Subject: Short power cord for rack equipment

Hello,

We fit out server rooms. We need a short, flexible power cord that takes 20 A at 250 V from a rack's power strip to a blade chassis or large switch. Long cords block the airflow behind our racks, so we want 0.5 to 0.75 m overall. We expect to buy 200,000 a year and can pay 4 euros each.

Both sockets follow IEC 60320. The load has a C20 inlet: a recess 29 x 21 mm, 19 mm deep, with blades 6 x 2 mm. Line and neutral are 13 mm apart, with earth centred 8 mm below them. The strip has C19 outlets, each a 28 x 20 mm nose with slots to match, which goes 19 mm into the plug. Neither socket has anything for a catch to hold. Neighbouring plugs leave each end a space of 36 x 27 mm, and the rack door allows 85 mm of length per end.

The cord runs at full load day and night, in dry air up to 40 °C. Its outside may warm by 30 K at most. Technicians pull it off with one hand, so an end should let go at between 15 and 60 N. They also tug the cord itself: it must bear 120 N, and any single blade 85 N either way. Earth must connect first and part last, by at least 2 mm. Live metal at the load end must lie 5 mm or more behind the face. Cords are sometimes chained, so line must arrive as line.

We mark this feed blue, from end to end. Please deliver the cords coiled, held by something that comes off without tools.

The maker will be a cord-set shop. It keeps only one soft compound on its presses and has no soldering line.

Regards,
Purchasing, rack systems

# The design

**What the cord has to survive**

Two load cases count: 20 A without a break, and a technician's hand. For the hand I size above the brief, at 137 N on the cord and 98 N on one blade.

Current settles the copper. I take 12 AWG, 3.31 mm². The next size down, 2.08 mm², is rated below 20 A in this class of cord. Each conductor is about 0.6 m long, so 0.0172 x 0.6 / 3.31 is 3.1 milliohms, and two of them at 20 A lose 2.5 W cold, or 2.9 W with the copper at 60 °C. The free jacket has about 0.018 m² of surface, which at 10 W/m²K means roughly 16 K. The contacts add some heat, so the 3 W that I allow in all is tight and has to be measured. The cord is bought as SJT 12/3: blue PVC jacket, 11.5 mm across, with three cores of 3.9 mm, each of 65 strands to keep it flexible.

**Moulded on or screwed together**

A screwed shell could be rewired. But each end would need two halves, screws and a cord clamp, all fitted by hand 200,000 times a year. I expect that labour to cost more than moulding, so the ends are moulded on and can't be repaired.

The soft compound is PVC, because it welds to the PVC jacket. At the load end it holds the jacket from its cut end at 41.5 mm behind the mating face to the guard's first slot at 51.8 mm. That is 10.3 mm, or 372 mm² of weld, so 137 N gives 0.37 MPa. The supply end has 13.3 mm and 0.29 MPa. The pull therefore passes the crimps by. If the jacket should slip, the earth core lies in a slight bow at each end, which I estimate at a little over 1 mm of slack, so earth comes taut last.

Moulding each end in one shot would leave lumps of PVC about 12 mm thick behind the metal parts. They would cool slowly and sink. I split the work: an inner mould fixes the cores and the jacket's end, then the body goes over it. I expect about 6 mm in each shot. Both use the shop's one compound. Wells and a waist in the inner mould key the body to it.

**The load end: springs that must stay free**

The nose is 28 x 20 mm and 20 mm long, with 0.5 mm of play a side in the inlet. Its three contacts need room to flex, which melt would fill, so they sit in a hard housing of PA6-GF30 V0, 25 x 17 x 29 mm. That leaves 1.5 mm of PVC round it and 2 mm in front.

I first consider pushing the contacts in from the rear. A contact is 8.2 mm wide and about 4.5 mm high, and I would have to seal a hole of that size round a 3.9 mm core. Laying them in from the broad faces is better: line and neutral from one, earth from the other. Then only the round core leaves at the rear. A cover closes each face. It lies sunk on a land 1.7 mm below the surface, so the melt presses it shut, and cover and housing pinch each core to 3.7 mm. One cover fits both faces, which saves a tool. Four pegs, 0.06 mm tight in their holes, hold it until it is moulded in.

Each contact is folded from 1 mm brass C260, three-quarter hard and nickel-plated. Two arms, 4 mm wide, leave a gap of 1.4 mm, so a 2 mm blade spreads each by 0.3 mm. A rigidly held arm would press with over 30 N, but the fold that carries it gives too, and I estimate 14 N. Six arms at a friction of 0.3 then hold with 25 N. Where the root radius begins, 8.3 mm from the blade's contact point, plain bending is 14 x 8.3 / 0.667 = 174 MPa. I estimate a local peak of 275 MPa, against a yield of 400.

Two steps in the housing catch the contact's fold, one against push and one against pull. The contact's mouth lies 5.5 mm behind the face, with 0.1 mm of forward play.

**The supply end: blades that must not move**

Could the blades be moulded straight into the PVC? Each has a shoulder 8 mm wide on a 6 mm blade, which gives 2 x 1 x 2 = 4 mm² of bearing. At 98 N that is 25 MPa, too much for a soft compound. So a carrier of PBT-GF30 V0, 4 mm thick, holds all three and forms the middle of the shroud's floor. Pressing the blades into a finished carrier would scrape their nickel, so it is moulded round them.

Line and neutral blades stand 15 mm out of the floor and earth 18 mm. The tips taper over 2 mm to 3.6 x 0.6 mm. The shroud is 19 mm deep, so the earth tip stays 1 mm inside it. The opening is 29.2 x 21.2 mm at the floor and widens by 0.2 mm a side toward the mouth with its draft. The wall is 1.6 mm at the floor and about 1.4 mm at the mouth. That keeps the outside to 32.4 x 24.4 mm, inside the space between neighbours.

The blades are set out as the mirror image of the slots at the other end, so line runs to line and cords can be chained.

**Crimps, tools and grips**

With no soldering line, all six terminals are crimped. An open barrel 5 mm long squeezes the strands into a 1.9 mm round, 14% under their own area. At this volume the contacts come from a progressive die. The blades are blanked from 2 mm brass strip, and their tails are coined to 1 mm so that they can fold. The three blade crimps open the same way and close in one stroke.

The housing's mould parts between its two rows of chambers, and one slide forms the entries. For the bodies, a loading bar carries either three dummy blades, which form the slots and plug the housing's entries, or a core that fills the shroud. Both bodies part through their narrow sides, and the guard slots open along the pull.

The load end has a shoulder 32.6 mm wide and a waist of about 24 mm to pull on. The supply end has a plainer grip, 30 x 21 mm. Both carry ribs and a label panel. Their guards have staggered slots that spread a bend along the cord.

**Order of assembly**

1. Cut and strip the cord, then crimp the contacts on one end.
2. Lay them in the housing and press on both covers.
3. Crimp the blade insert (carrier and blades) on the other end, pole to pole.
4. Shoot the inner moulds, then the bodies.
5. Test continuity, polarity and insulation.
6. Coil the cord and close two bought twist ties, which come off by hand.

**Check against the brief**

- Length 0.5 to 0.75 m: met, about 0.64 m.
- Space 36 x 27 mm and 85 mm an end: met. The widest point is 32.6 mm, the highest 24.5 mm over the ribs, and the ends are 73 and 68.5 mm long.
- Fit in both sockets: met on the sizes given, with 0.5 mm a side at the load end and at least 0.6 mm at the supply end.
- 20 A at 250 V: the bought cable is rated for it. In air at 40 °C a rise of 30 K makes 70 °C outside, so the order must name a 90 or 105 °C cable, which it doesn't yet. IEC 60320 itself rates such ends at 16 A, and 20 A is their North American rating, to be tested. The 30 K limit is to be tested, above all at the contacts.
- Release at 15 to 60 N: to be tested. I estimate 25 N at the load end, but friction from 0.2 to 0.7 moves it from 17 to 59 N. Both come within 2 N of a limit, and warm brass relaxes, so the gap between the arms must be set by trials that include aged contacts. At the supply end the outlet's own springs set the force, to be measured on the buyer's strips.
- 120 N on the cord: 0.32 MPa at the worse end, with the weld's strength to be tested, since everything rests on it.
- 85 N on a blade: 21 MPa under the shoulder, to be tested.
- Earth first by 2 mm: met at the supply end, 3 mm. At the load end the three contacts lie level, so the lead there is that of the inlet's own blades. The buyer has to give their lengths; if the lead is under 2 mm, the line and neutral contacts must move back.
- Live metal 5 mm back: met, 5.4 mm at the forward end of its play.
- Line to line: met.
- Blue throughout: met for jacket and bodies. The carrier inside the shroud is black.
- Coiled, no tools: met.
- One soft compound, no soldering: met.
- 4 euros: not costed; parts, labour and tools have to be added up before release. Moulded ends, one cover for both faces, stamped terminals and a bought cord serve it.

Nothing is sealed, so the cord belongs in dry rooms only.

design.py (build123d, millimetres) builds the pieces and their assembly, and ends with product, the parts list, where each made piece names the folder of its shop programs. Its other words: bodies: what moves as one, the first standing still; joins: how the copies of a body hold; flexible: thin and springy; order: each copy with the way it comes from, and how far; set: formed after fitting; in_place: wound, tied or threaded where it sits; yearly: how many are made in a year; spec: the ratings, loads, sizes and flows of such a product; aside: pushed off its place meanwhile; tools: tool points with their payload.

FILE: design.py
"""C19 to C20 power jumper cord, 20 A 250 V, 0.6 m, coiled and tied as packed.

Each end is drawn along +Z from its mating face, X across its width, the earth pole toward -Y.
"""
from functools import cache
from math import cos, pi, radians, sin, sqrt, tan

from build123d import *


# Mating faces: IEC 60320 C19, and C20 in its shroud
NOSE_W, NOSE_H, NOSE_L, NOSE_R = 28, 20, 20, 3.5
MOUTH_W, MOUTH_H, MOUTH_L = 29.2, 21.2, 19  # the standard's 29 x 21, toleranced to the plus side only
POLE_PITCH, EARTH_OFF = 13, 8
POLES = [(POLE_PITCH / 2, EARTH_OFF / 2), (-POLE_PITCH / 2, EARTH_OFF / 2), (0, -EARTH_OFF / 2)]
SLOT_WS, SLOT_H = (6.5, 6.5, 7.2), 3
BLADE_W, BLADE_T, BLADE_L, EARTH_L = 6, 2, 15, 18  # earth makes first and breaks last

# Cord: SJT 12/3
CORD_D = 11.5
JACKET_BORE, CORE_D, WIRE_D, LAY_R, LAY_TURNS = 8.7, 3.9, 2.4, 2.32, 2
LAY = [(LAY_R * cos(radians(a)), LAY_R * sin(radians(a))) for a in (30, 150, 270)]
FAN_Z, JACKET_Z = 31, 41.5  # the cores spread out between these
BOWS = {"C19": (-4.1, -4.2, 34.6), "C20": (2.9, -3.9, 36.2)}  # the earth core's slack, so that it is the last to come taut
BARREL_L, BARE = 5, 0.7  # crimp, and copper that stands out at each end of it
CRIMP_D = 1.9  # the strands, pressed solid and by 14% more

# C19 body: corners (half size, z, radius) of the grip in plan and from the side
C19_GRIP_L, C19_L = 47.5, 73
C19_PLAN = [(16.3, NOSE_L, 0), (16.3, 29.5, 24), (11.6, 40, 4), (13.2, 43.5, 3), (13.2, C19_GRIP_L, 0)]
C19_SIDE = [(12, NOSE_L, 0), (12, 34.5, 14), (8.8, 41, 4), (10, 44, 3), (10, C19_GRIP_L, 0)]
C19_GUARD, C19_SLOTS = (16, 14), (52.5, 56.5, 60.5, 64.5, 68.5)
C19_PANEL, C19_RIBS = (18, 21.5, 31), (33, 35, 37)  # label panel: width, from, to

# C20 body
SHROUD_WALL, SHROUD_L, SHROUD_R = 1.6, 22, 5
C20_W, C20_H, C20_GRIP_L, C20_L = 30, 21, 48.5, 68.5
C20_GUARD, C20_SLOTS = (16.5, 14.5), (55.5, 60.5, 65.5)
C20_PANEL, C20_RIBS = (16, 23, 31.5), (34, 36, 38)

DRAFT = 0.6
GRIP_R, PANEL_DEEP, RIB_L, RIB_R, RIB_H = 2.5, 0.3, 15, 0.6, 0.35
GUARD_SLOT, GUARD_SPAN, GUARD_BRIDGE = 1.4, 8, 4

# Female contact, about the axis of its crimp, from its tip: three-quarter hard strip, which yields at 400 MPa
STRIP_T, BEND_R = 1, WIRE_D / 2
ARM_X0, ARM_X1, ROOT_R, BLADE_X = 2, 6, 1.8, POLE_PITCH / 4
ARM_L, ARM_LEAN, LIP_L, LIP_FLARE = 8.3, 3.6, 1.5, 25  # the blade spreads a throat of 1.4, at 14 N an arm and 275 MPa
KNEE_Z, BOX_Z0, BOX_Z1, NECK_L = 9.9, 12, 15.5, 2
CONTACT_L = BOX_Z1 + NECK_L + BARREL_L

# Contact housing, and the covers on its two broad faces
SKIN, FRONT_Z, CONTACT_Z = 2, 5.2, 5.5  # where housing, chambers and contacts begin: reinforced creepage at 250 V is 5
HOUSING_W, HOUSING_H, HOUSING_R, HOUSING_Z, REAR_Z, RIB_T = 25, 17, 1.2, FAN_Z, FAN_Z - 2, 1.6
FOLD_Z, STOP_Z = CONTACT_Z + BOX_Z0 - 0.1, CONTACT_Z + BOX_Z1 + 0.3  # two steps hold a contact's fold against pull and push
CHAMBER_H, ENTRY_W, ENTRY_H, POCKET_Y = 5.6, 6.5, 2.4, 0.5
CHAMBER = [(-0.1, 6.6, FRONT_Z, FOLD_Z), (-2.4, 6.6, FOLD_Z, STOP_Z), (-2.4, 2.9, STOP_Z, REAR_Z)]  # x and z of the rooms for arms, fold and crimp
POCKETS = {1: [(-1.5, 1.5, FRONT_Z, FOLD_Z - RIB_T)],  # x and z, by the broad face that they open to
           -1: [(5, 9.8, FRONT_Z, STOP_Z), (-9.8, -5, FRONT_Z, FOLD_Z - RIB_T), (-9.8, -7.2, FOLD_Z - RIB_T, STOP_Z), (1.2, 5.6, STOP_Z + RIB_T, REAR_Z)]}
COVER_W, COVER_Z0, COVER_Z1, FLANGE_W, PLAY = 22.4, 3.6, HOUSING_Z - 0.1, 13.6, 0.05
COVER_Y = (EARTH_OFF + CHAMBER_H) / 2  # the land that a cover lies on
SEAL_D = 3.7  # housing and cover pinch each core's insulation to this
PEG_D, PEG_L, TIGHT, PEGS = 2.6, 4, 0.06, [(x, z) for x in (-9.2, 9.2) for z in (24, 28.2)]  # they hold a cover until it is moulded in
CHAMBERS = [Pos(x, y) * Rot(0, 0, 180 * (x < 0)) * Pos(-BLADE_X, 0) for x, y in POLES]
COVERS = [Rot(0, 0, 0), Rot(0, 0, 180)]

# Blades, from the shroud's floor, and their carrier
TIP_L, TIP_W, TIP_T = 2, 3.6, 0.6
CARRIER_W, CARRIER_H, CARRIER_T, LIP_STEP = 26, 17, 4, 1.5
SHOULDER_W, SHOULDER_L, SHANK_L, TAIL_NECK = 8, 2, 1, 1
SHOULDER_Z = (CARRIER_T - SHOULDER_L) / 2
TAIL_Y, TAIL_Z = WIRE_D / 2 + STRIP_T - BLADE_T / 2, CARRIER_T + SHANK_L
BLADE_LS = (BLADE_L, BLADE_L, EARTH_L)
SEATS = [Pos(-x, y, MOUTH_L) * Rot(0, 0, 180) for x, y in POLES]  # the mirror image of the C19, so that line meets line; all crimps open one way

# Inner moulds: corners in plan, height, and wells (x, from, to, y of the floor, the way they open) that the body keys into
C19_INNER = ([(10, HOUSING_Z - 1, 0), (8.5, 39, 1), (10, 41, 1), (10, C19_GRIP_L - 2, 1)], 14.6,
             [(4.6, 33, 39, -0.8, -1)])
C20_INNER = ([(10.7, MOUTH_L + CARRIER_T - 1, 0), (10.7, 36, 1), (9, 38.5, 1), (10, 40.5, 1), (10, C20_GRIP_L - 2, 1)], 16.8,
             [(0, 24.5, 35, 0.5, 1), (6, 24.5, 33, -1.5, -1), (-5.5, 24.5, 39.5, -1.5, -1)])
WELL_W = 3

# The coil: where the ends and ties lie, and the cord's middle between them
C19_AT = Location((-54, -51.5, 17.35), (-95, 0, 193.5))
C20_AT = Location((54, -60, 16.52), (-86, 0, 94))
TIE_D, STACK = 1.6, 12  # STACK: from one turn up to the next
TIES_AT = [Location((-50.9, 31.5, 16.6), (90, -8, -9)), Location((45.8, 42.5, 14), (90, 17, 179))]
LOWER, UPPER = zip(*[sorted([(at * Pos(0, y)).position for y in (-STACK / 2, STACK / 2)], key=lambda p: p.Z) for at in TIES_AT])
COIL = [LOWER[0], (-45, 54, 9), (-32.5, 72, 7.3), (-16, 84.5, 6.1), (2, 88, 5.75), (20, 83, 5.9), (35.5, 67, 6.5),
        LOWER[1], (46.5, 25, 9.2), (41.5, 11, 10.8), (32.5, 1, 12.3), (19.5, -5, 14.5), (5, -7, 16.3), (-15.5, -4.5, 19), (-28, -0.5, 21), (-38.5, 7.5, 22.5), (-47.3, 19.5, 23.2),
        UPPER[0], (-44, 55, 22), (-31.5, 72.5, 21), (-15, 83, 20), (2, 86, 19), (19, 80, 19), (34.5, 66, 19.3), UPPER[1], (51.5, 24, 20.8)]

UP = (Align.CENTER, Align.CENTER, Align.MIN)


def level(z):
    return Plane.XY.offset(z)


def parted(wide, high, r):
    """A rounded rectangle whose sides lean in from the parting line."""
    top = wide / 2 - high / 2 * tan(radians(DRAFT))
    with BuildSketch(mode=Mode.PRIVATE) as section:
        Polygon((wide / 2, 0), (top, high / 2), (-top, high / 2), (-wide / 2, 0), (-top, -high / 2), (top, -high / 2), align=None)
        fillet([v for v in section.vertices() if abs(v.Y) > 1], r)
    return section.sketch


def outline(corners):
    """A symmetric outline from the corners of its right half."""
    with BuildSketch(mode=Mode.PRIVATE) as shape:
        Polygon(*[(x, z) for x, z, _ in corners], *[(-x, z) for x, z, _ in corners[::-1]], align=None)
        for x, z, r in corners:
            if r:
                fillet([shape.vertices().sort_by_distance((side * x, z))[0] for side in (1, -1)], r)
    return shape.sketch


def grip(plan, side, panel, ribs):
    """A grip with a label panel and cross ribs on both broad faces."""
    top, (wide, z0, z1) = side[0][0], panel
    with BuildPart(mode=Mode.PRIVATE) as body:
        with BuildSketch(Plane.XZ):
            add(outline(plan))
        extrude(amount=top + 1, both=True, taper=DRAFT)
        with BuildSketch(Plane.YZ):
            add(outline(side))
        extrude(amount=NOSE_W, both=True, mode=Mode.INTERSECT)
        fillet([e for e in body.edges() if abs(e.center().X) > 8 and abs(e.center().Y) > 8], GRIP_R)
        crowns = [body.part.find_intersection_points(Axis((0, 2 * top, z), (0, -1, 0)))[0][0] for z in ribs]
        with Locations(*[(0, way * (p.Y + RIB_H - RIB_R), p.Z) for p in crowns for way in (1, -1)]):
            Cylinder(RIB_R, RIB_L, rotation=(0, 90, 0))
        with BuildSketch(Plane.XZ.offset(top), Plane.XZ.offset(-top)):
            with Locations((0, (z0 + z1) / 2)):
                RectangleRounded(wide, z1 - z0, 0.8)
        extrude(amount=PANEL_DEEP, both=True, mode=Mode.SUBTRACT)
    return body.part


def guard(z0, z1, diameters, slots):
    """The tapered cord guard. Its slots lie above and below, then left and right, in turn."""
    with BuildPart(mode=Mode.PRIVATE) as body:
        with Locations((0, 0, z0 - 1)):
            Cone(diameters[0] / 2, diameters[1] / 2, z1 - z0 + 1, align=UP)
        fillet(body.edges().sort_by(Axis.Z)[-1], 0.6)
        with BuildSketch(Plane.XZ):
            with Locations(*[(0, z) for z in slots[::2]]):
                Rectangle(GUARD_SPAN, GUARD_SLOT)
            with Locations(*[(way * (GUARD_SPAN + GUARD_BRIDGE) / 2, z) for z in slots[1::2] for way in (1, -1)]):
                Rectangle(GUARD_SPAN, GUARD_SLOT)
        extrude(amount=diameters[0] / 2 + 1, both=True, taper=-DRAFT, mode=Mode.SUBTRACT)
    return body.part


def jog(a, b):
    """Two arcs that shift a core sideways."""
    first = Edge.make_tangent_arc(a, (0, 0, 1), (a + b) / 2)
    return [first, Edge.make_tangent_arc(first @ 1, first % 1, b)]


def lead(end, pole, stripped):
    """One core's path in one end, from its crimp into the jacket; stripped: the bare copper too."""
    x, y = LAY[pole]
    if end == "C19":
        crimp, lay = CHAMBERS[pole] * Pos(0, 0, CONTACT_Z + CONTACT_L), (x, y)
    else:
        crimp, lay = SEATS[pole] * Pos(0, TAIL_Y, TAIL_Z + TAIL_NECK + BARREL_L), (-x, y)
    start = crimp.position + (0, 0, -BARREL_L - BARE if stripped else BARE)
    points = [Vector(start.X, start.Y, FAN_Z), *([Vector(BOWS[end])] if pole == 2 else []), Vector(*lay, JACKET_Z)]
    return [Edge.make_line(start, points[0]), *(arc for a, b in zip(points, points[1:]) for arc in jog(a, b))]


def swept(edges, d):
    path = Wire(edges)
    with BuildPart(mode=Mode.PRIVATE) as rope:
        with BuildSketch(Plane(path @ 0, z_dir=path % 0)):
            Circle(d / 2)
        sweep(path=path)
    return rope.part


def sleeve(edges, d, bore):
    """A tube along a path: its outer and inner wall, closed by a ring at each end."""
    outer, inner = (swept(edges, size).faces() for size in (d, bore))
    ends, holes = outer.filter_by(GeomType.PLANE), inner.filter_by(GeomType.PLANE)
    rings = [Face(end.outer_wire(), [holes.sort_by_distance(end.center())[0].outer_wire()]) for end in ends]
    return Solid(Shell([*rings, *(f for f in outer + inner if f.geom_type != GeomType.PLANE)])).fix()


def cord_end(end, length):
    """The stripped end of the cord as it lies in the mould."""
    with BuildPart(mode=Mode.PRIVATE) as stub:
        with Locations((0, 0, JACKET_Z)):
            Cylinder(CORD_D / 2, length - JACKET_Z, align=UP)
            Cylinder(LAY_R + 0.3, 6)  # no PVC is drawn in the chinks where the cores close up
        for pole in range(3):
            add(swept(lead(end, pole, False), CORE_D))
            add(swept(lead(end, pole, True)[:1], WIRE_D))
    return stub.part


def along(y):
    """The plane at y, for sketches in x and z; its normal points to -Y."""
    return Plane.XZ.offset(-y)


def span(x0, x1, z0, z1):
    """A rectangle from the ranges of its sides."""
    return Pos((x0 + x1) / 2, (z0 + z1) / 2) * Rectangle(abs(x1 - x0), z1 - z0, mode=Mode.PRIVATE)


@cache
def housing_outside():
    """The housing with its covers shut."""
    with BuildPart(mode=Mode.PRIVATE) as block:
        with BuildSketch(Plane.XZ):
            add(span(-HOUSING_W / 2, HOUSING_W / 2, SKIN, HOUSING_Z))
        extrude(amount=HOUSING_H / 2, both=True, taper=DRAFT)
        fillet([e for e in block.edges().filter_by(Axis.Z) if abs(e.center().Y) > 1], HOUSING_R)
    return block.part


@cache
def c19_wired():
    """The closed housing on its cord: what the C19's inner mould closes over."""
    return housing_outside() + cord_end("C19", C19_L + 20)


@cache
def c20_wired():
    """The carrier and blades on their cord: what the C20's inner mould closes over."""
    return carrier_outside() + [seat * make_blade(length) for seat, length in zip(SEATS, BLADE_LS)] + cord_end("C20", C20_L + 20)


def inner_shape(plan, high, wells):
    """The first shot of PVC. It fixes the cores and welds to the jacket, where it ends in a collar that anchors the cord."""
    with BuildPart(mode=Mode.PRIVATE) as inner:
        with BuildSketch(Plane.XZ):
            add(outline(plan))
        extrude(amount=high / 2, both=True, taper=DRAFT)
        fillet([e for e in inner.edges() if abs(e.center().Y) > high / 2 - 0.1], 0.8)
        for x, z0, z1, floor, way in wells:
            with BuildSketch(along(floor)), Locations((x, (z0 + z1) / 2)):
                SlotOverall(z1 - z0, WELL_W, rotation=90)
            extrude(amount=-way * high, taper=-DRAFT, mode=Mode.SUBTRACT)
    return inner.part


@cache
def c19_shape():
    with BuildPart(mode=Mode.PRIVATE) as body:
        with BuildSketch():
            add(parted(NOSE_W, NOSE_H, NOSE_R))
        extrude(amount=NOSE_L + 1)
        add(grip(C19_PLAN, C19_SIDE, C19_PANEL, C19_RIBS))
        add(guard(C19_GRIP_L, C19_L, C19_GUARD, C19_SLOTS))
        with BuildSketch():
            for pole, wide in zip(POLES, SLOT_WS):
                with Locations(pole):
                    Rectangle(wide, SLOT_H)
        extrude(amount=CONTACT_Z, mode=Mode.SUBTRACT)
    return body.part


def mouth(over=0):
    """The room in the shroud."""
    with BuildPart(mode=Mode.PRIVATE) as room:
        with BuildSketch(level(MOUTH_L)):
            RectangleRounded(MOUTH_W + 2 * over, MOUTH_H + 2 * over, NOSE_R + over)
        extrude(amount=-MOUTH_L, taper=-DRAFT)
    return room.part


@cache
def c20_shape():
    box = lambda half: [(half, SHROUD_L - 1, 0), (half, C20_GRIP_L, 0)]
    with BuildPart(mode=Mode.PRIVATE) as body:
        with BuildSketch():
            add(parted(MOUTH_W + 2 * SHROUD_WALL, MOUTH_H + 2 * SHROUD_WALL, SHROUD_R))
        extrude(amount=SHROUD_L)
        fillet(body.edges().group_by(Axis.Z)[-1], 1)
        fillet(body.edges().group_by(Axis.Z)[0], 0.6)
        add(grip(box(C20_W / 2), box(C20_H / 2), C20_PANEL, C20_RIBS))
        add(guard(C20_GRIP_L, C20_L, C20_GUARD, C20_SLOTS))
        add(mouth(), mode=Mode.SUBTRACT)
    return body.part


def make_c19_inner():
    """Moulded in place, like the bodies: the outer shape, less all that it closes over."""
    return inner_shape(*C19_INNER) - c19_wired()


def make_c20_inner():
    return inner_shape(*C20_INNER) - c20_wired()


def make_c19_body():
    return c19_shape() - inner_shape(*C19_INNER) - c19_wired()


def make_c20_body():
    return c20_shape() - inner_shape(*C20_INNER) - c20_wired()


def lid(play):
    """A plate, and a flange that reaches down to the cores' middle. With play: its recess in the housing."""
    rear = HOUSING_Z + 1 if play else COVER_Z1
    with BuildPart(mode=Mode.PRIVATE) as cover:
        with BuildSketch(along(HOUSING_H / 2)):
            add(span(-COVER_W / 2 - play, COVER_W / 2 + play, COVER_Z0 - play, rear))
        extrude(amount=HOUSING_H / 2 - COVER_Y, taper=DRAFT)
        with BuildSketch(along(COVER_Y)):
            add(span(-FLANGE_W / 2 - play, FLANGE_W / 2 + play, REAR_Z - play, rear - PLAY))
        extrude(amount=COVER_Y - EARTH_OFF / 2, taper=DRAFT)
        with BuildSketch(level(REAR_Z - 1)):
            with Locations(*CHAMBERS[:2]):
                Circle(SEAL_D / 2 - play)
        extrude(amount=HOUSING_Z - REAR_Z + 3, mode=Mode.SUBTRACT)
    return cover.part


def make_cover():
    """It lies sunk in the housing, so the melt can only press it harder on its land."""
    with BuildPart() as cover:
        add(lid(0))
        with BuildSketch(along(COVER_Y)):
            with Locations(*PEGS):
                Circle(PEG_D / 2)
        extrude(amount=PEG_L)
        chamfer(cover.edges().group_by(Axis.Y)[0], 0.3)
    return cover.part


def make_housing():
    """The crimped contacts are laid in from the broad faces: line and neutral from one, earth from the other."""
    with BuildPart() as housing:
        add(housing_outside())
        with Locations(*COVERS):
            add(lid(PLAY), mode=Mode.SUBTRACT)
        for x, y in POLES:  # chambers
            side, way = (1 if x >= 0 else -1), (1 if y > 0 else -1)
            with BuildSketch(along(y - way * CHAMBER_H / 2)):
                add([span(x + side * (x0 - BLADE_X), x + side * (x1 - BLADE_X), z0, z1) for x0, x1, z0, z1 in CHAMBER])
            extrude(amount=-way * CHAMBER_H, taper=-DRAFT, mode=Mode.SUBTRACT)
        for way, pockets in POCKETS.items():  # pockets even out the wall
            with BuildSketch(along(way * POCKET_Y)):
                add([span(*pocket) for pocket in pockets])
            extrude(amount=way * (POCKET_Y - COVER_Y), taper=-DRAFT, mode=Mode.SUBTRACT)
        with BuildSketch(level(REAR_Z)):  # seats for the cores
            with Locations(*CHAMBERS):
                Circle(SEAL_D / 2)
        extrude(amount=HOUSING_Z - REAR_Z, both=True, mode=Mode.SUBTRACT)
        with BuildSketch(level(SKIN)):  # entries, narrower than the contacts' mouths
            with Locations(*POLES):
                Rectangle(ENTRY_W, ENTRY_H)
        extrude(amount=CONTACT_Z - SKIN, mode=Mode.SUBTRACT)
        with BuildSketch(Plane.XZ):  # holes for the pegs of both covers
            with Locations(*PEGS):
                Circle((PEG_D - TIGHT) / 2)
        extrude(amount=COVER_Y, both=True, mode=Mode.SUBTRACT)
    return housing.part


def wing_length(wall):
    """Each crimp wing closes over a quarter of the conductor."""
    return pi * (WIRE_D + wall) / 4


def trough(wall, leg=None):
    """A U round the conductor, open toward +X. With no leg given, its wings are crimped in to a seam."""
    polar = lambda r, a: (r * cos(radians(a)), r * sin(radians(a)))
    arc = lambda r, *angles: Edge.make_three_point_arc(*(polar(r, a) for a in angles))
    wing = lambda r, way: Edge.make_line((0, way * r), (leg, way * r)) if leg else arc(r, way * 90, way * 45, way)
    radii = (WIRE_D / 2, WIRE_D / 2 + wall)
    tips = [Edge.make_line(*(wing(r, way) @ 1 for r in radii)) for way in (1, -1)]
    return Face(Wire([*tips, *(edge for r in radii for edge in (wing(r, 1), arc(r, 90, 180, 270), wing(r, -1)))]))


def barrel(wall, crimped):
    """The crimp's section: open as it leaves the die, or the same metal pressed shut on the conductor."""
    if not crimped:
        return trough(wall, wing_length(wall))
    with BuildSketch(mode=Mode.PRIVATE) as ring:  # without the seam where the wings meet
        Circle(sqrt(CRIMP_D**2 / 4 + wall * (WIRE_D + wall)))
        Circle(CRIMP_D / 2, mode=Mode.SUBTRACT)
    return ring.sketch


def make_contact(crimped=True):
    knee = Vector(BEND_R + STRIP_T / 2, KNEE_Z)
    throat = knee - Vector(sin(radians(ARM_LEAN)), cos(radians(ARM_LEAN))) * ARM_L
    lip = throat + Vector(sin(radians(LIP_FLARE)), -cos(radians(LIP_FLARE))) * LIP_L
    wing = wing_length(STRIP_T)
    with BuildPart() as contact:
        with BuildSketch(level(BOX_Z0)):  # the fold that carries the arms
            add(trough(STRIP_T, ARM_X1))
        extrude(amount=BOX_Z1 - BOX_Z0)
        loft([level(BOX_Z1) * trough(STRIP_T, wing), level(BOX_Z1 + NECK_L) * trough(STRIP_T, None if crimped else wing)], ruled=True)
        with BuildSketch(level(BOX_Z1 + NECK_L)):
            add(barrel(STRIP_T, crimped))
        extrude(amount=BARREL_L)
        with BuildSketch(Plane.YZ.offset(ARM_X0)):  # two spring arms with a flared mouth
            with BuildLine():
                FilletPolyline((knee.X, BOX_Z0), knee, throat, lip, radius=BEND_R + STRIP_T / 2)
                mirror(about=Plane.YZ)
            trace(line_width=STRIP_T)
        extrude(amount=ARM_X1 - ARM_X0)
        fillet(contact.edges().filter_by(Axis.Y).sort_by_distance((ARM_X0, 0, BOX_Z0))[:2], ROOT_R)
    return contact.part


def make_blade(length=BLADE_L, crimped=True):
    tail = Plane((0, TAIL_Y, TAIL_Z), x_dir=(0, 1, 0), z_dir=(0, 0, 1))
    with BuildPart() as blade:
        with BuildSketch(level(-length)):  # coined tip
            Rectangle(TIP_W, TIP_T)
        with BuildSketch(level(TIP_L - length)):
            Rectangle(BLADE_W, BLADE_T)
        loft()
        with Locations((0, 0, TIP_L - length)):
            Box(BLADE_W, BLADE_T, length - TIP_L + TAIL_Z, align=UP)
        with Locations((0, 0, SHOULDER_Z)):  # a shoulder, buried in the carrier, takes push and pull
            Box(SHOULDER_W, BLADE_T, SHOULDER_L, align=UP)
        with BuildSketch(tail):  # neck and crimp, coined to half the thickness and annealed
            add(trough(STRIP_T, STRIP_T))
        extrude(amount=TAIL_NECK)
        with BuildSketch(tail.offset(TAIL_NECK)):
            add(barrel(STRIP_T, crimped))
        extrude(amount=BARREL_L)
    return blade.part


def make_earth_blade(crimped=True):
    return make_blade(EARTH_L, crimped)

@cache
def carrier_outside():
    with BuildPart(mode=Mode.PRIVATE) as plate:
        with BuildSketch(level(MOUTH_L)):  # the shroud's floor
            RectangleRounded(CARRIER_W - 2 * LIP_STEP, CARRIER_H - 2 * LIP_STEP, 1.5)
        extrude(amount=LIP_STEP)
        with BuildSketch(level(MOUTH_L + LIP_STEP)):  # a lip for the PVC to close over
            RectangleRounded(CARRIER_W, CARRIER_H, 2)
        extrude(amount=CARRIER_T - LIP_STEP)
    return plate.part


def make_carrier():
    """Moulded round the three blades."""
    return carrier_outside() - [seat * make_blade() for seat in SEATS]


def run_through(points):
    """From the jacket's end in the C19 through the points to its end in the C20."""
    ways = [C19_AT.z_axis.direction, -C20_AT.z_axis.direction]
    first, last = points[0] - ways[0] * (C19_L - JACKET_Z), points[-1] + ways[1] * (C20_L - JACKET_Z)
    return [Edge.make_line(first, points[0]), Edge.make_spline(points, tangents=ways, scale=False), Edge.make_line(points[-1], last)]


@cache
def cord_path():
    return run_through([(C19_AT * Pos(0, 0, C19_L)).position, *map(Vector, COIL), (C20_AT * Pos(0, 0, C20_L)).position])


def core_path(pole, stripped, steps=100):
    """A core from crimp to crimp, twisted about the cord's middle."""
    (x, y), middle = LAY[pole], cord_path()[1]
    side, goal = (C19_AT * Pos(x, y)).position - C19_AT.position, (C20_AT * Pos(-x, y)).position - C20_AT.position
    frames = []
    for k in range(steps + 1):
        way = middle % (k / steps)
        side = (side - way * side.dot(way)).normalized() * LAY_R
        frames.append((middle @ (k / steps), way, side))
    twist = side.get_signed_angle(goal, way) + 360 * LAY_TURNS
    points = [at + side.rotate(Axis((0, 0, 0), way), twist * k / steps) for k, (at, way, side) in enumerate(frames)]
    return [*(C19_AT * e for e in lead("C19", pole, stripped)), *run_through(points), *(C20_AT * e for e in lead("C20", pole, stripped)[::-1])]


def make_jacket():  # a plain tube
    return sleeve(cord_path(), CORD_D, JACKET_BORE)


def make_insulation(pole):
    with BuildPart() as insulation:
        add(sleeve(core_path(pole, False), CORE_D, WIRE_D))
        with BuildSketch(Plane(C19_AT * CHAMBERS[pole]).offset(HOUSING_Z)):  # pinched between housing and cover
            Circle(CORE_D / 2 + 0.1)
            Circle(SEAL_D / 2, mode=Mode.SUBTRACT)
        extrude(amount=REAR_Z - HOUSING_Z, mode=Mode.SUBTRACT)
    return insulation.part


def make_conductor(pole):
    edges = core_path(pole, True)  # 65 strands, 3.31 mm2 in all, drawn as one wire as thick as the bundle
    with BuildPart() as conductor:
        add(swept(edges, WIRE_D))
        with BuildSketch(*[Plane(end @ 0, z_dir=end % 0).offset(BARE) for end in (edges[0], edges[-1])]):  # squeezed in the crimps
            add(barrel(STRIP_T, True))
        extrude(amount=BARREL_L, mode=Mode.SUBTRACT)
    return conductor.part


def make_tie():  # one length of coated steel wire, drawn as a closed loop with two tails and no core
    """A loop round two turns of cord, its ends twisted together."""
    r = (CORD_D + TIE_D) / 2 + 0.15
    tail = Plane((-r, STACK / 2 - 1, 0), x_dir=(0, 0.7, 0.7), z_dir=(-0.25, -0.7, 0.7))
    turns = [(0.85, 0, 0), (0.85, 90, 2.2), (0.85, 180, 4.4), (1.2, 250, 7), (1.5, 270, 9.5), (0.9, 290, 13)]  # radius, angle, length
    with BuildSketch() as loop:
        SlotCenterToCenter(STACK, 2 * r, rotation=90)
    with BuildPart() as tie:
        add(swept(loop.edges(), TIE_D))
        for start in (0, 180):
            points = [tail.from_local_coords((a * cos(radians(start + b)), a * sin(radians(start + b)), c)) for a, b, c in turns]
            add(swept([Edge.make_spline(points)], TIE_D - 0.2))
    return tie.part


if __name__ == "__main__":
    contact, cover, blade, tie = make_contact(), make_cover(), make_blade(), make_tie()
    seats = [C20_AT * seat for seat in SEATS]
    assembly = Compound(children=[
        make_jacket(),  # Cord jacket-1
        make_insulation(0),  # Line insulation-1
        make_insulation(1),  # Neutral insulation-1
        make_insulation(2),  # Earth insulation-1
        make_conductor(0),  # Line conductor-1
        make_conductor(1),  # Neutral conductor-1
        make_conductor(2),  # Earth conductor-1
        C19_AT * make_c19_body(),  # C19 body-1
        C19_AT * make_c19_inner(),  # C19 inner mould-1
        C19_AT * make_housing(),  # Contact housing-1
        *[C19_AT * at * cover for at in COVERS],  # Housing cover
        *[C19_AT * at * Pos(0, 0, CONTACT_Z) * contact for at in CHAMBERS],  # Contact
        C20_AT * make_c20_body(),  # C20 body-1
        C20_AT * make_c20_inner(),  # C20 inner mould-1
        C20_AT * make_carrier(),  # Blade carrier-1
        *[seat * blade for seat in seats[:2]],  # Blade
        seats[2] * make_earth_blade(),  # Earth blade-1
        *[at * tie for at in TIES_AT],  # Twist tie
    ])

CORD, BLUE = "mains cable SJT 12/3, 300 V 20 A", "#4a58b8 plastic"
CORES = {"Line": "black", "Neutral": "white", "Earth": "green"}
CONTACTS, BLADES = ["Contact-1", "Contact-2", "Contact-3"], ["Blade-1", "Blade-2", "Earth blade-1"]
INSULATION, CONDUCTORS = [f"{core} insulation-1" for core in CORES], [f"{core} conductor-1" for core in CORES]
LIDS = ["Housing cover-1", "Housing cover-2"]
C19_OUT, C20_OUT = -C19_AT.z_axis.direction, -C20_AT.z_axis.direction
C19_UP = C19_AT.y_axis.direction
SPREAD = {copy: C19_UP * way * 7 for copies in (CONTACTS, CONDUCTORS, INSULATION) for copy, way in zip(copies, (1, 1, -1))}

product = {
    "name": "C19 to C20 power cord",
    "yearly": 200000,
    "pieces": {
        "C19 body": {"folder": "c19_body", "material": "PVC", "finish": BLUE},
        "C19 inner mould": {"folder": "c19_inner", "material": "PVC", "finish": BLUE},
        "Contact housing": {"folder": "housing", "material": "PA6-GF30 V0", "finish": "black plastic"},
        "Housing cover": {"folder": "cover", "material": "PA6-GF30 V0", "finish": "black plastic"},
        "Contact": {"folder": "contact", "material": "brass C260", "finish": "nickel", "set": True},
        "C20 body": {"folder": "c20_body", "material": "PVC", "finish": BLUE},
        "C20 inner mould": {"folder": "c20_inner", "material": "PVC", "finish": BLUE},
        "Blade carrier": {"folder": "carrier", "material": "PBT-GF30 V0", "finish": "black plastic"},
        "Blade": {"folder": "blade", "material": "brass C260", "finish": "nickel", "set": True},
        "Earth blade": {"folder": "earth_blade", "material": "brass C260", "finish": "nickel", "set": True},
        "Cord jacket": {"bought": CORD, "material": "PVC", "finish": BLUE, "flexible": True},
        **{f"{core} insulation": {"bought": CORD, "material": "PVC", "finish": f"{colour} plastic", "flexible": True} for core, colour in CORES.items()},
        **{f"{core} conductor": {"bought": CORD, "material": "copper", "finish": "copper", "flexible": True} for core in CORES},
        "Twist tie": {"bought": "twist tie 1.6 x 100, PVC on steel wire", "material": "PVC", "finish": "white plastic", "grams": 0.4},
    },
    "bodies": {"cord": ["Cord jacket-1"]},
    "joins": [
        *[[terminal, wire, "crimp"] for terminal, wire in zip(CONTACTS + BLADES, CONDUCTORS * 2)],
        *[[cover, "Contact housing-1", "press"] for cover in LIDS],
        *[["Blade carrier-1", blade, "overmould"] for blade in BLADES],
        *[["C19 inner mould-1", inside, "overmould"] for inside in ("Contact housing-1", *LIDS, *INSULATION, "Cord jacket-1")],
        *[["C20 inner mould-1", inside, "overmould"] for inside in ("Blade carrier-1", *BLADES, *INSULATION, *CONDUCTORS, "Cord jacket-1")],
        *[["C19 body-1", inside, "overmould"] for inside in ("Contact housing-1", *LIDS, "C19 inner mould-1", "Cord jacket-1")],
        *[["C20 body-1", inside, "overmould"] for inside in ("Blade carrier-1", "C20 inner mould-1", "Cord jacket-1")],
        *[[f"Twist tie-{k}", "Cord jacket-1", "tie"] for k in (1, 2)],
    ],
    "order": [
        {"put": ["Cord jacket-1", *INSULATION, *CONDUCTORS]},
        {"put": CONTACTS, "from": C19_OUT, "travel": 15},  # crimped on the free cores
        {"put": ["Contact housing-1"], "from": C19_OUT, "travel": 35, "aside": SPREAD},  # between the spread cores, which then drop into it
        {"put": LIDS[:1], "from": C19_UP, "travel": 10},
        {"put": LIDS[1:], "from": -C19_UP, "travel": 10},
        {"group": "blade insert", "steps": [{"put": BLADES}, {"put": ["Blade carrier-1"], "from": C20_OUT, "travel": 25}]},
        {"put": ["@blade insert"], "from": C20_OUT, "travel": 15},  # its three crimps are closed in one stroke
        {"put": ["C19 inner mould-1"], "from": C19_UP, "travel": 20},  # these four are moulded in place, not slid on
        {"put": ["C20 inner mould-1"], "from": C20_OUT, "travel": 50},
        {"put": ["C19 body-1"], "from": C19_OUT, "travel": 80},
        {"put": ["C20 body-1"], "from": C20_OUT, "travel": 80},
        {"put": ["Twist tie-1", "Twist tie-2"], "in_place": "tied"},
    ],
    "spec": {
        "mates": [["C19 body-1", "C19"], ["C20 body-1", "C20"]],
        # No latch: the contacts hold an end by friction, with about 25 N
        "swap": {"pull": -C20_OUT, "grip": "C20 body-1", "tools": False},  # the C19 is pulled too, along its own axis
        "volts": 250, "ip": 20, "grams": 200,
        "watts": 3,  # its own loss at 20 A; it passes up to 5000 W to the load
        "loads": [{"on": "C19 body-1", "newtons": 137, "way": C19_OUT}, {"on": "C20 body-1", "newtons": 137, "way": C20_OUT},
                  *[{"on": blade, "newtons": 98, "way": -C20_OUT} for blade in BLADES]],
        "live": {contact: 250 for contact in CONTACTS[:2]},  # the blades are live only inside the outlet
        "amps": {copy: 20 for copy in CONTACTS + BLADES + CONDUCTORS},  # earth is sized alike but carries current only in a fault
    },
}
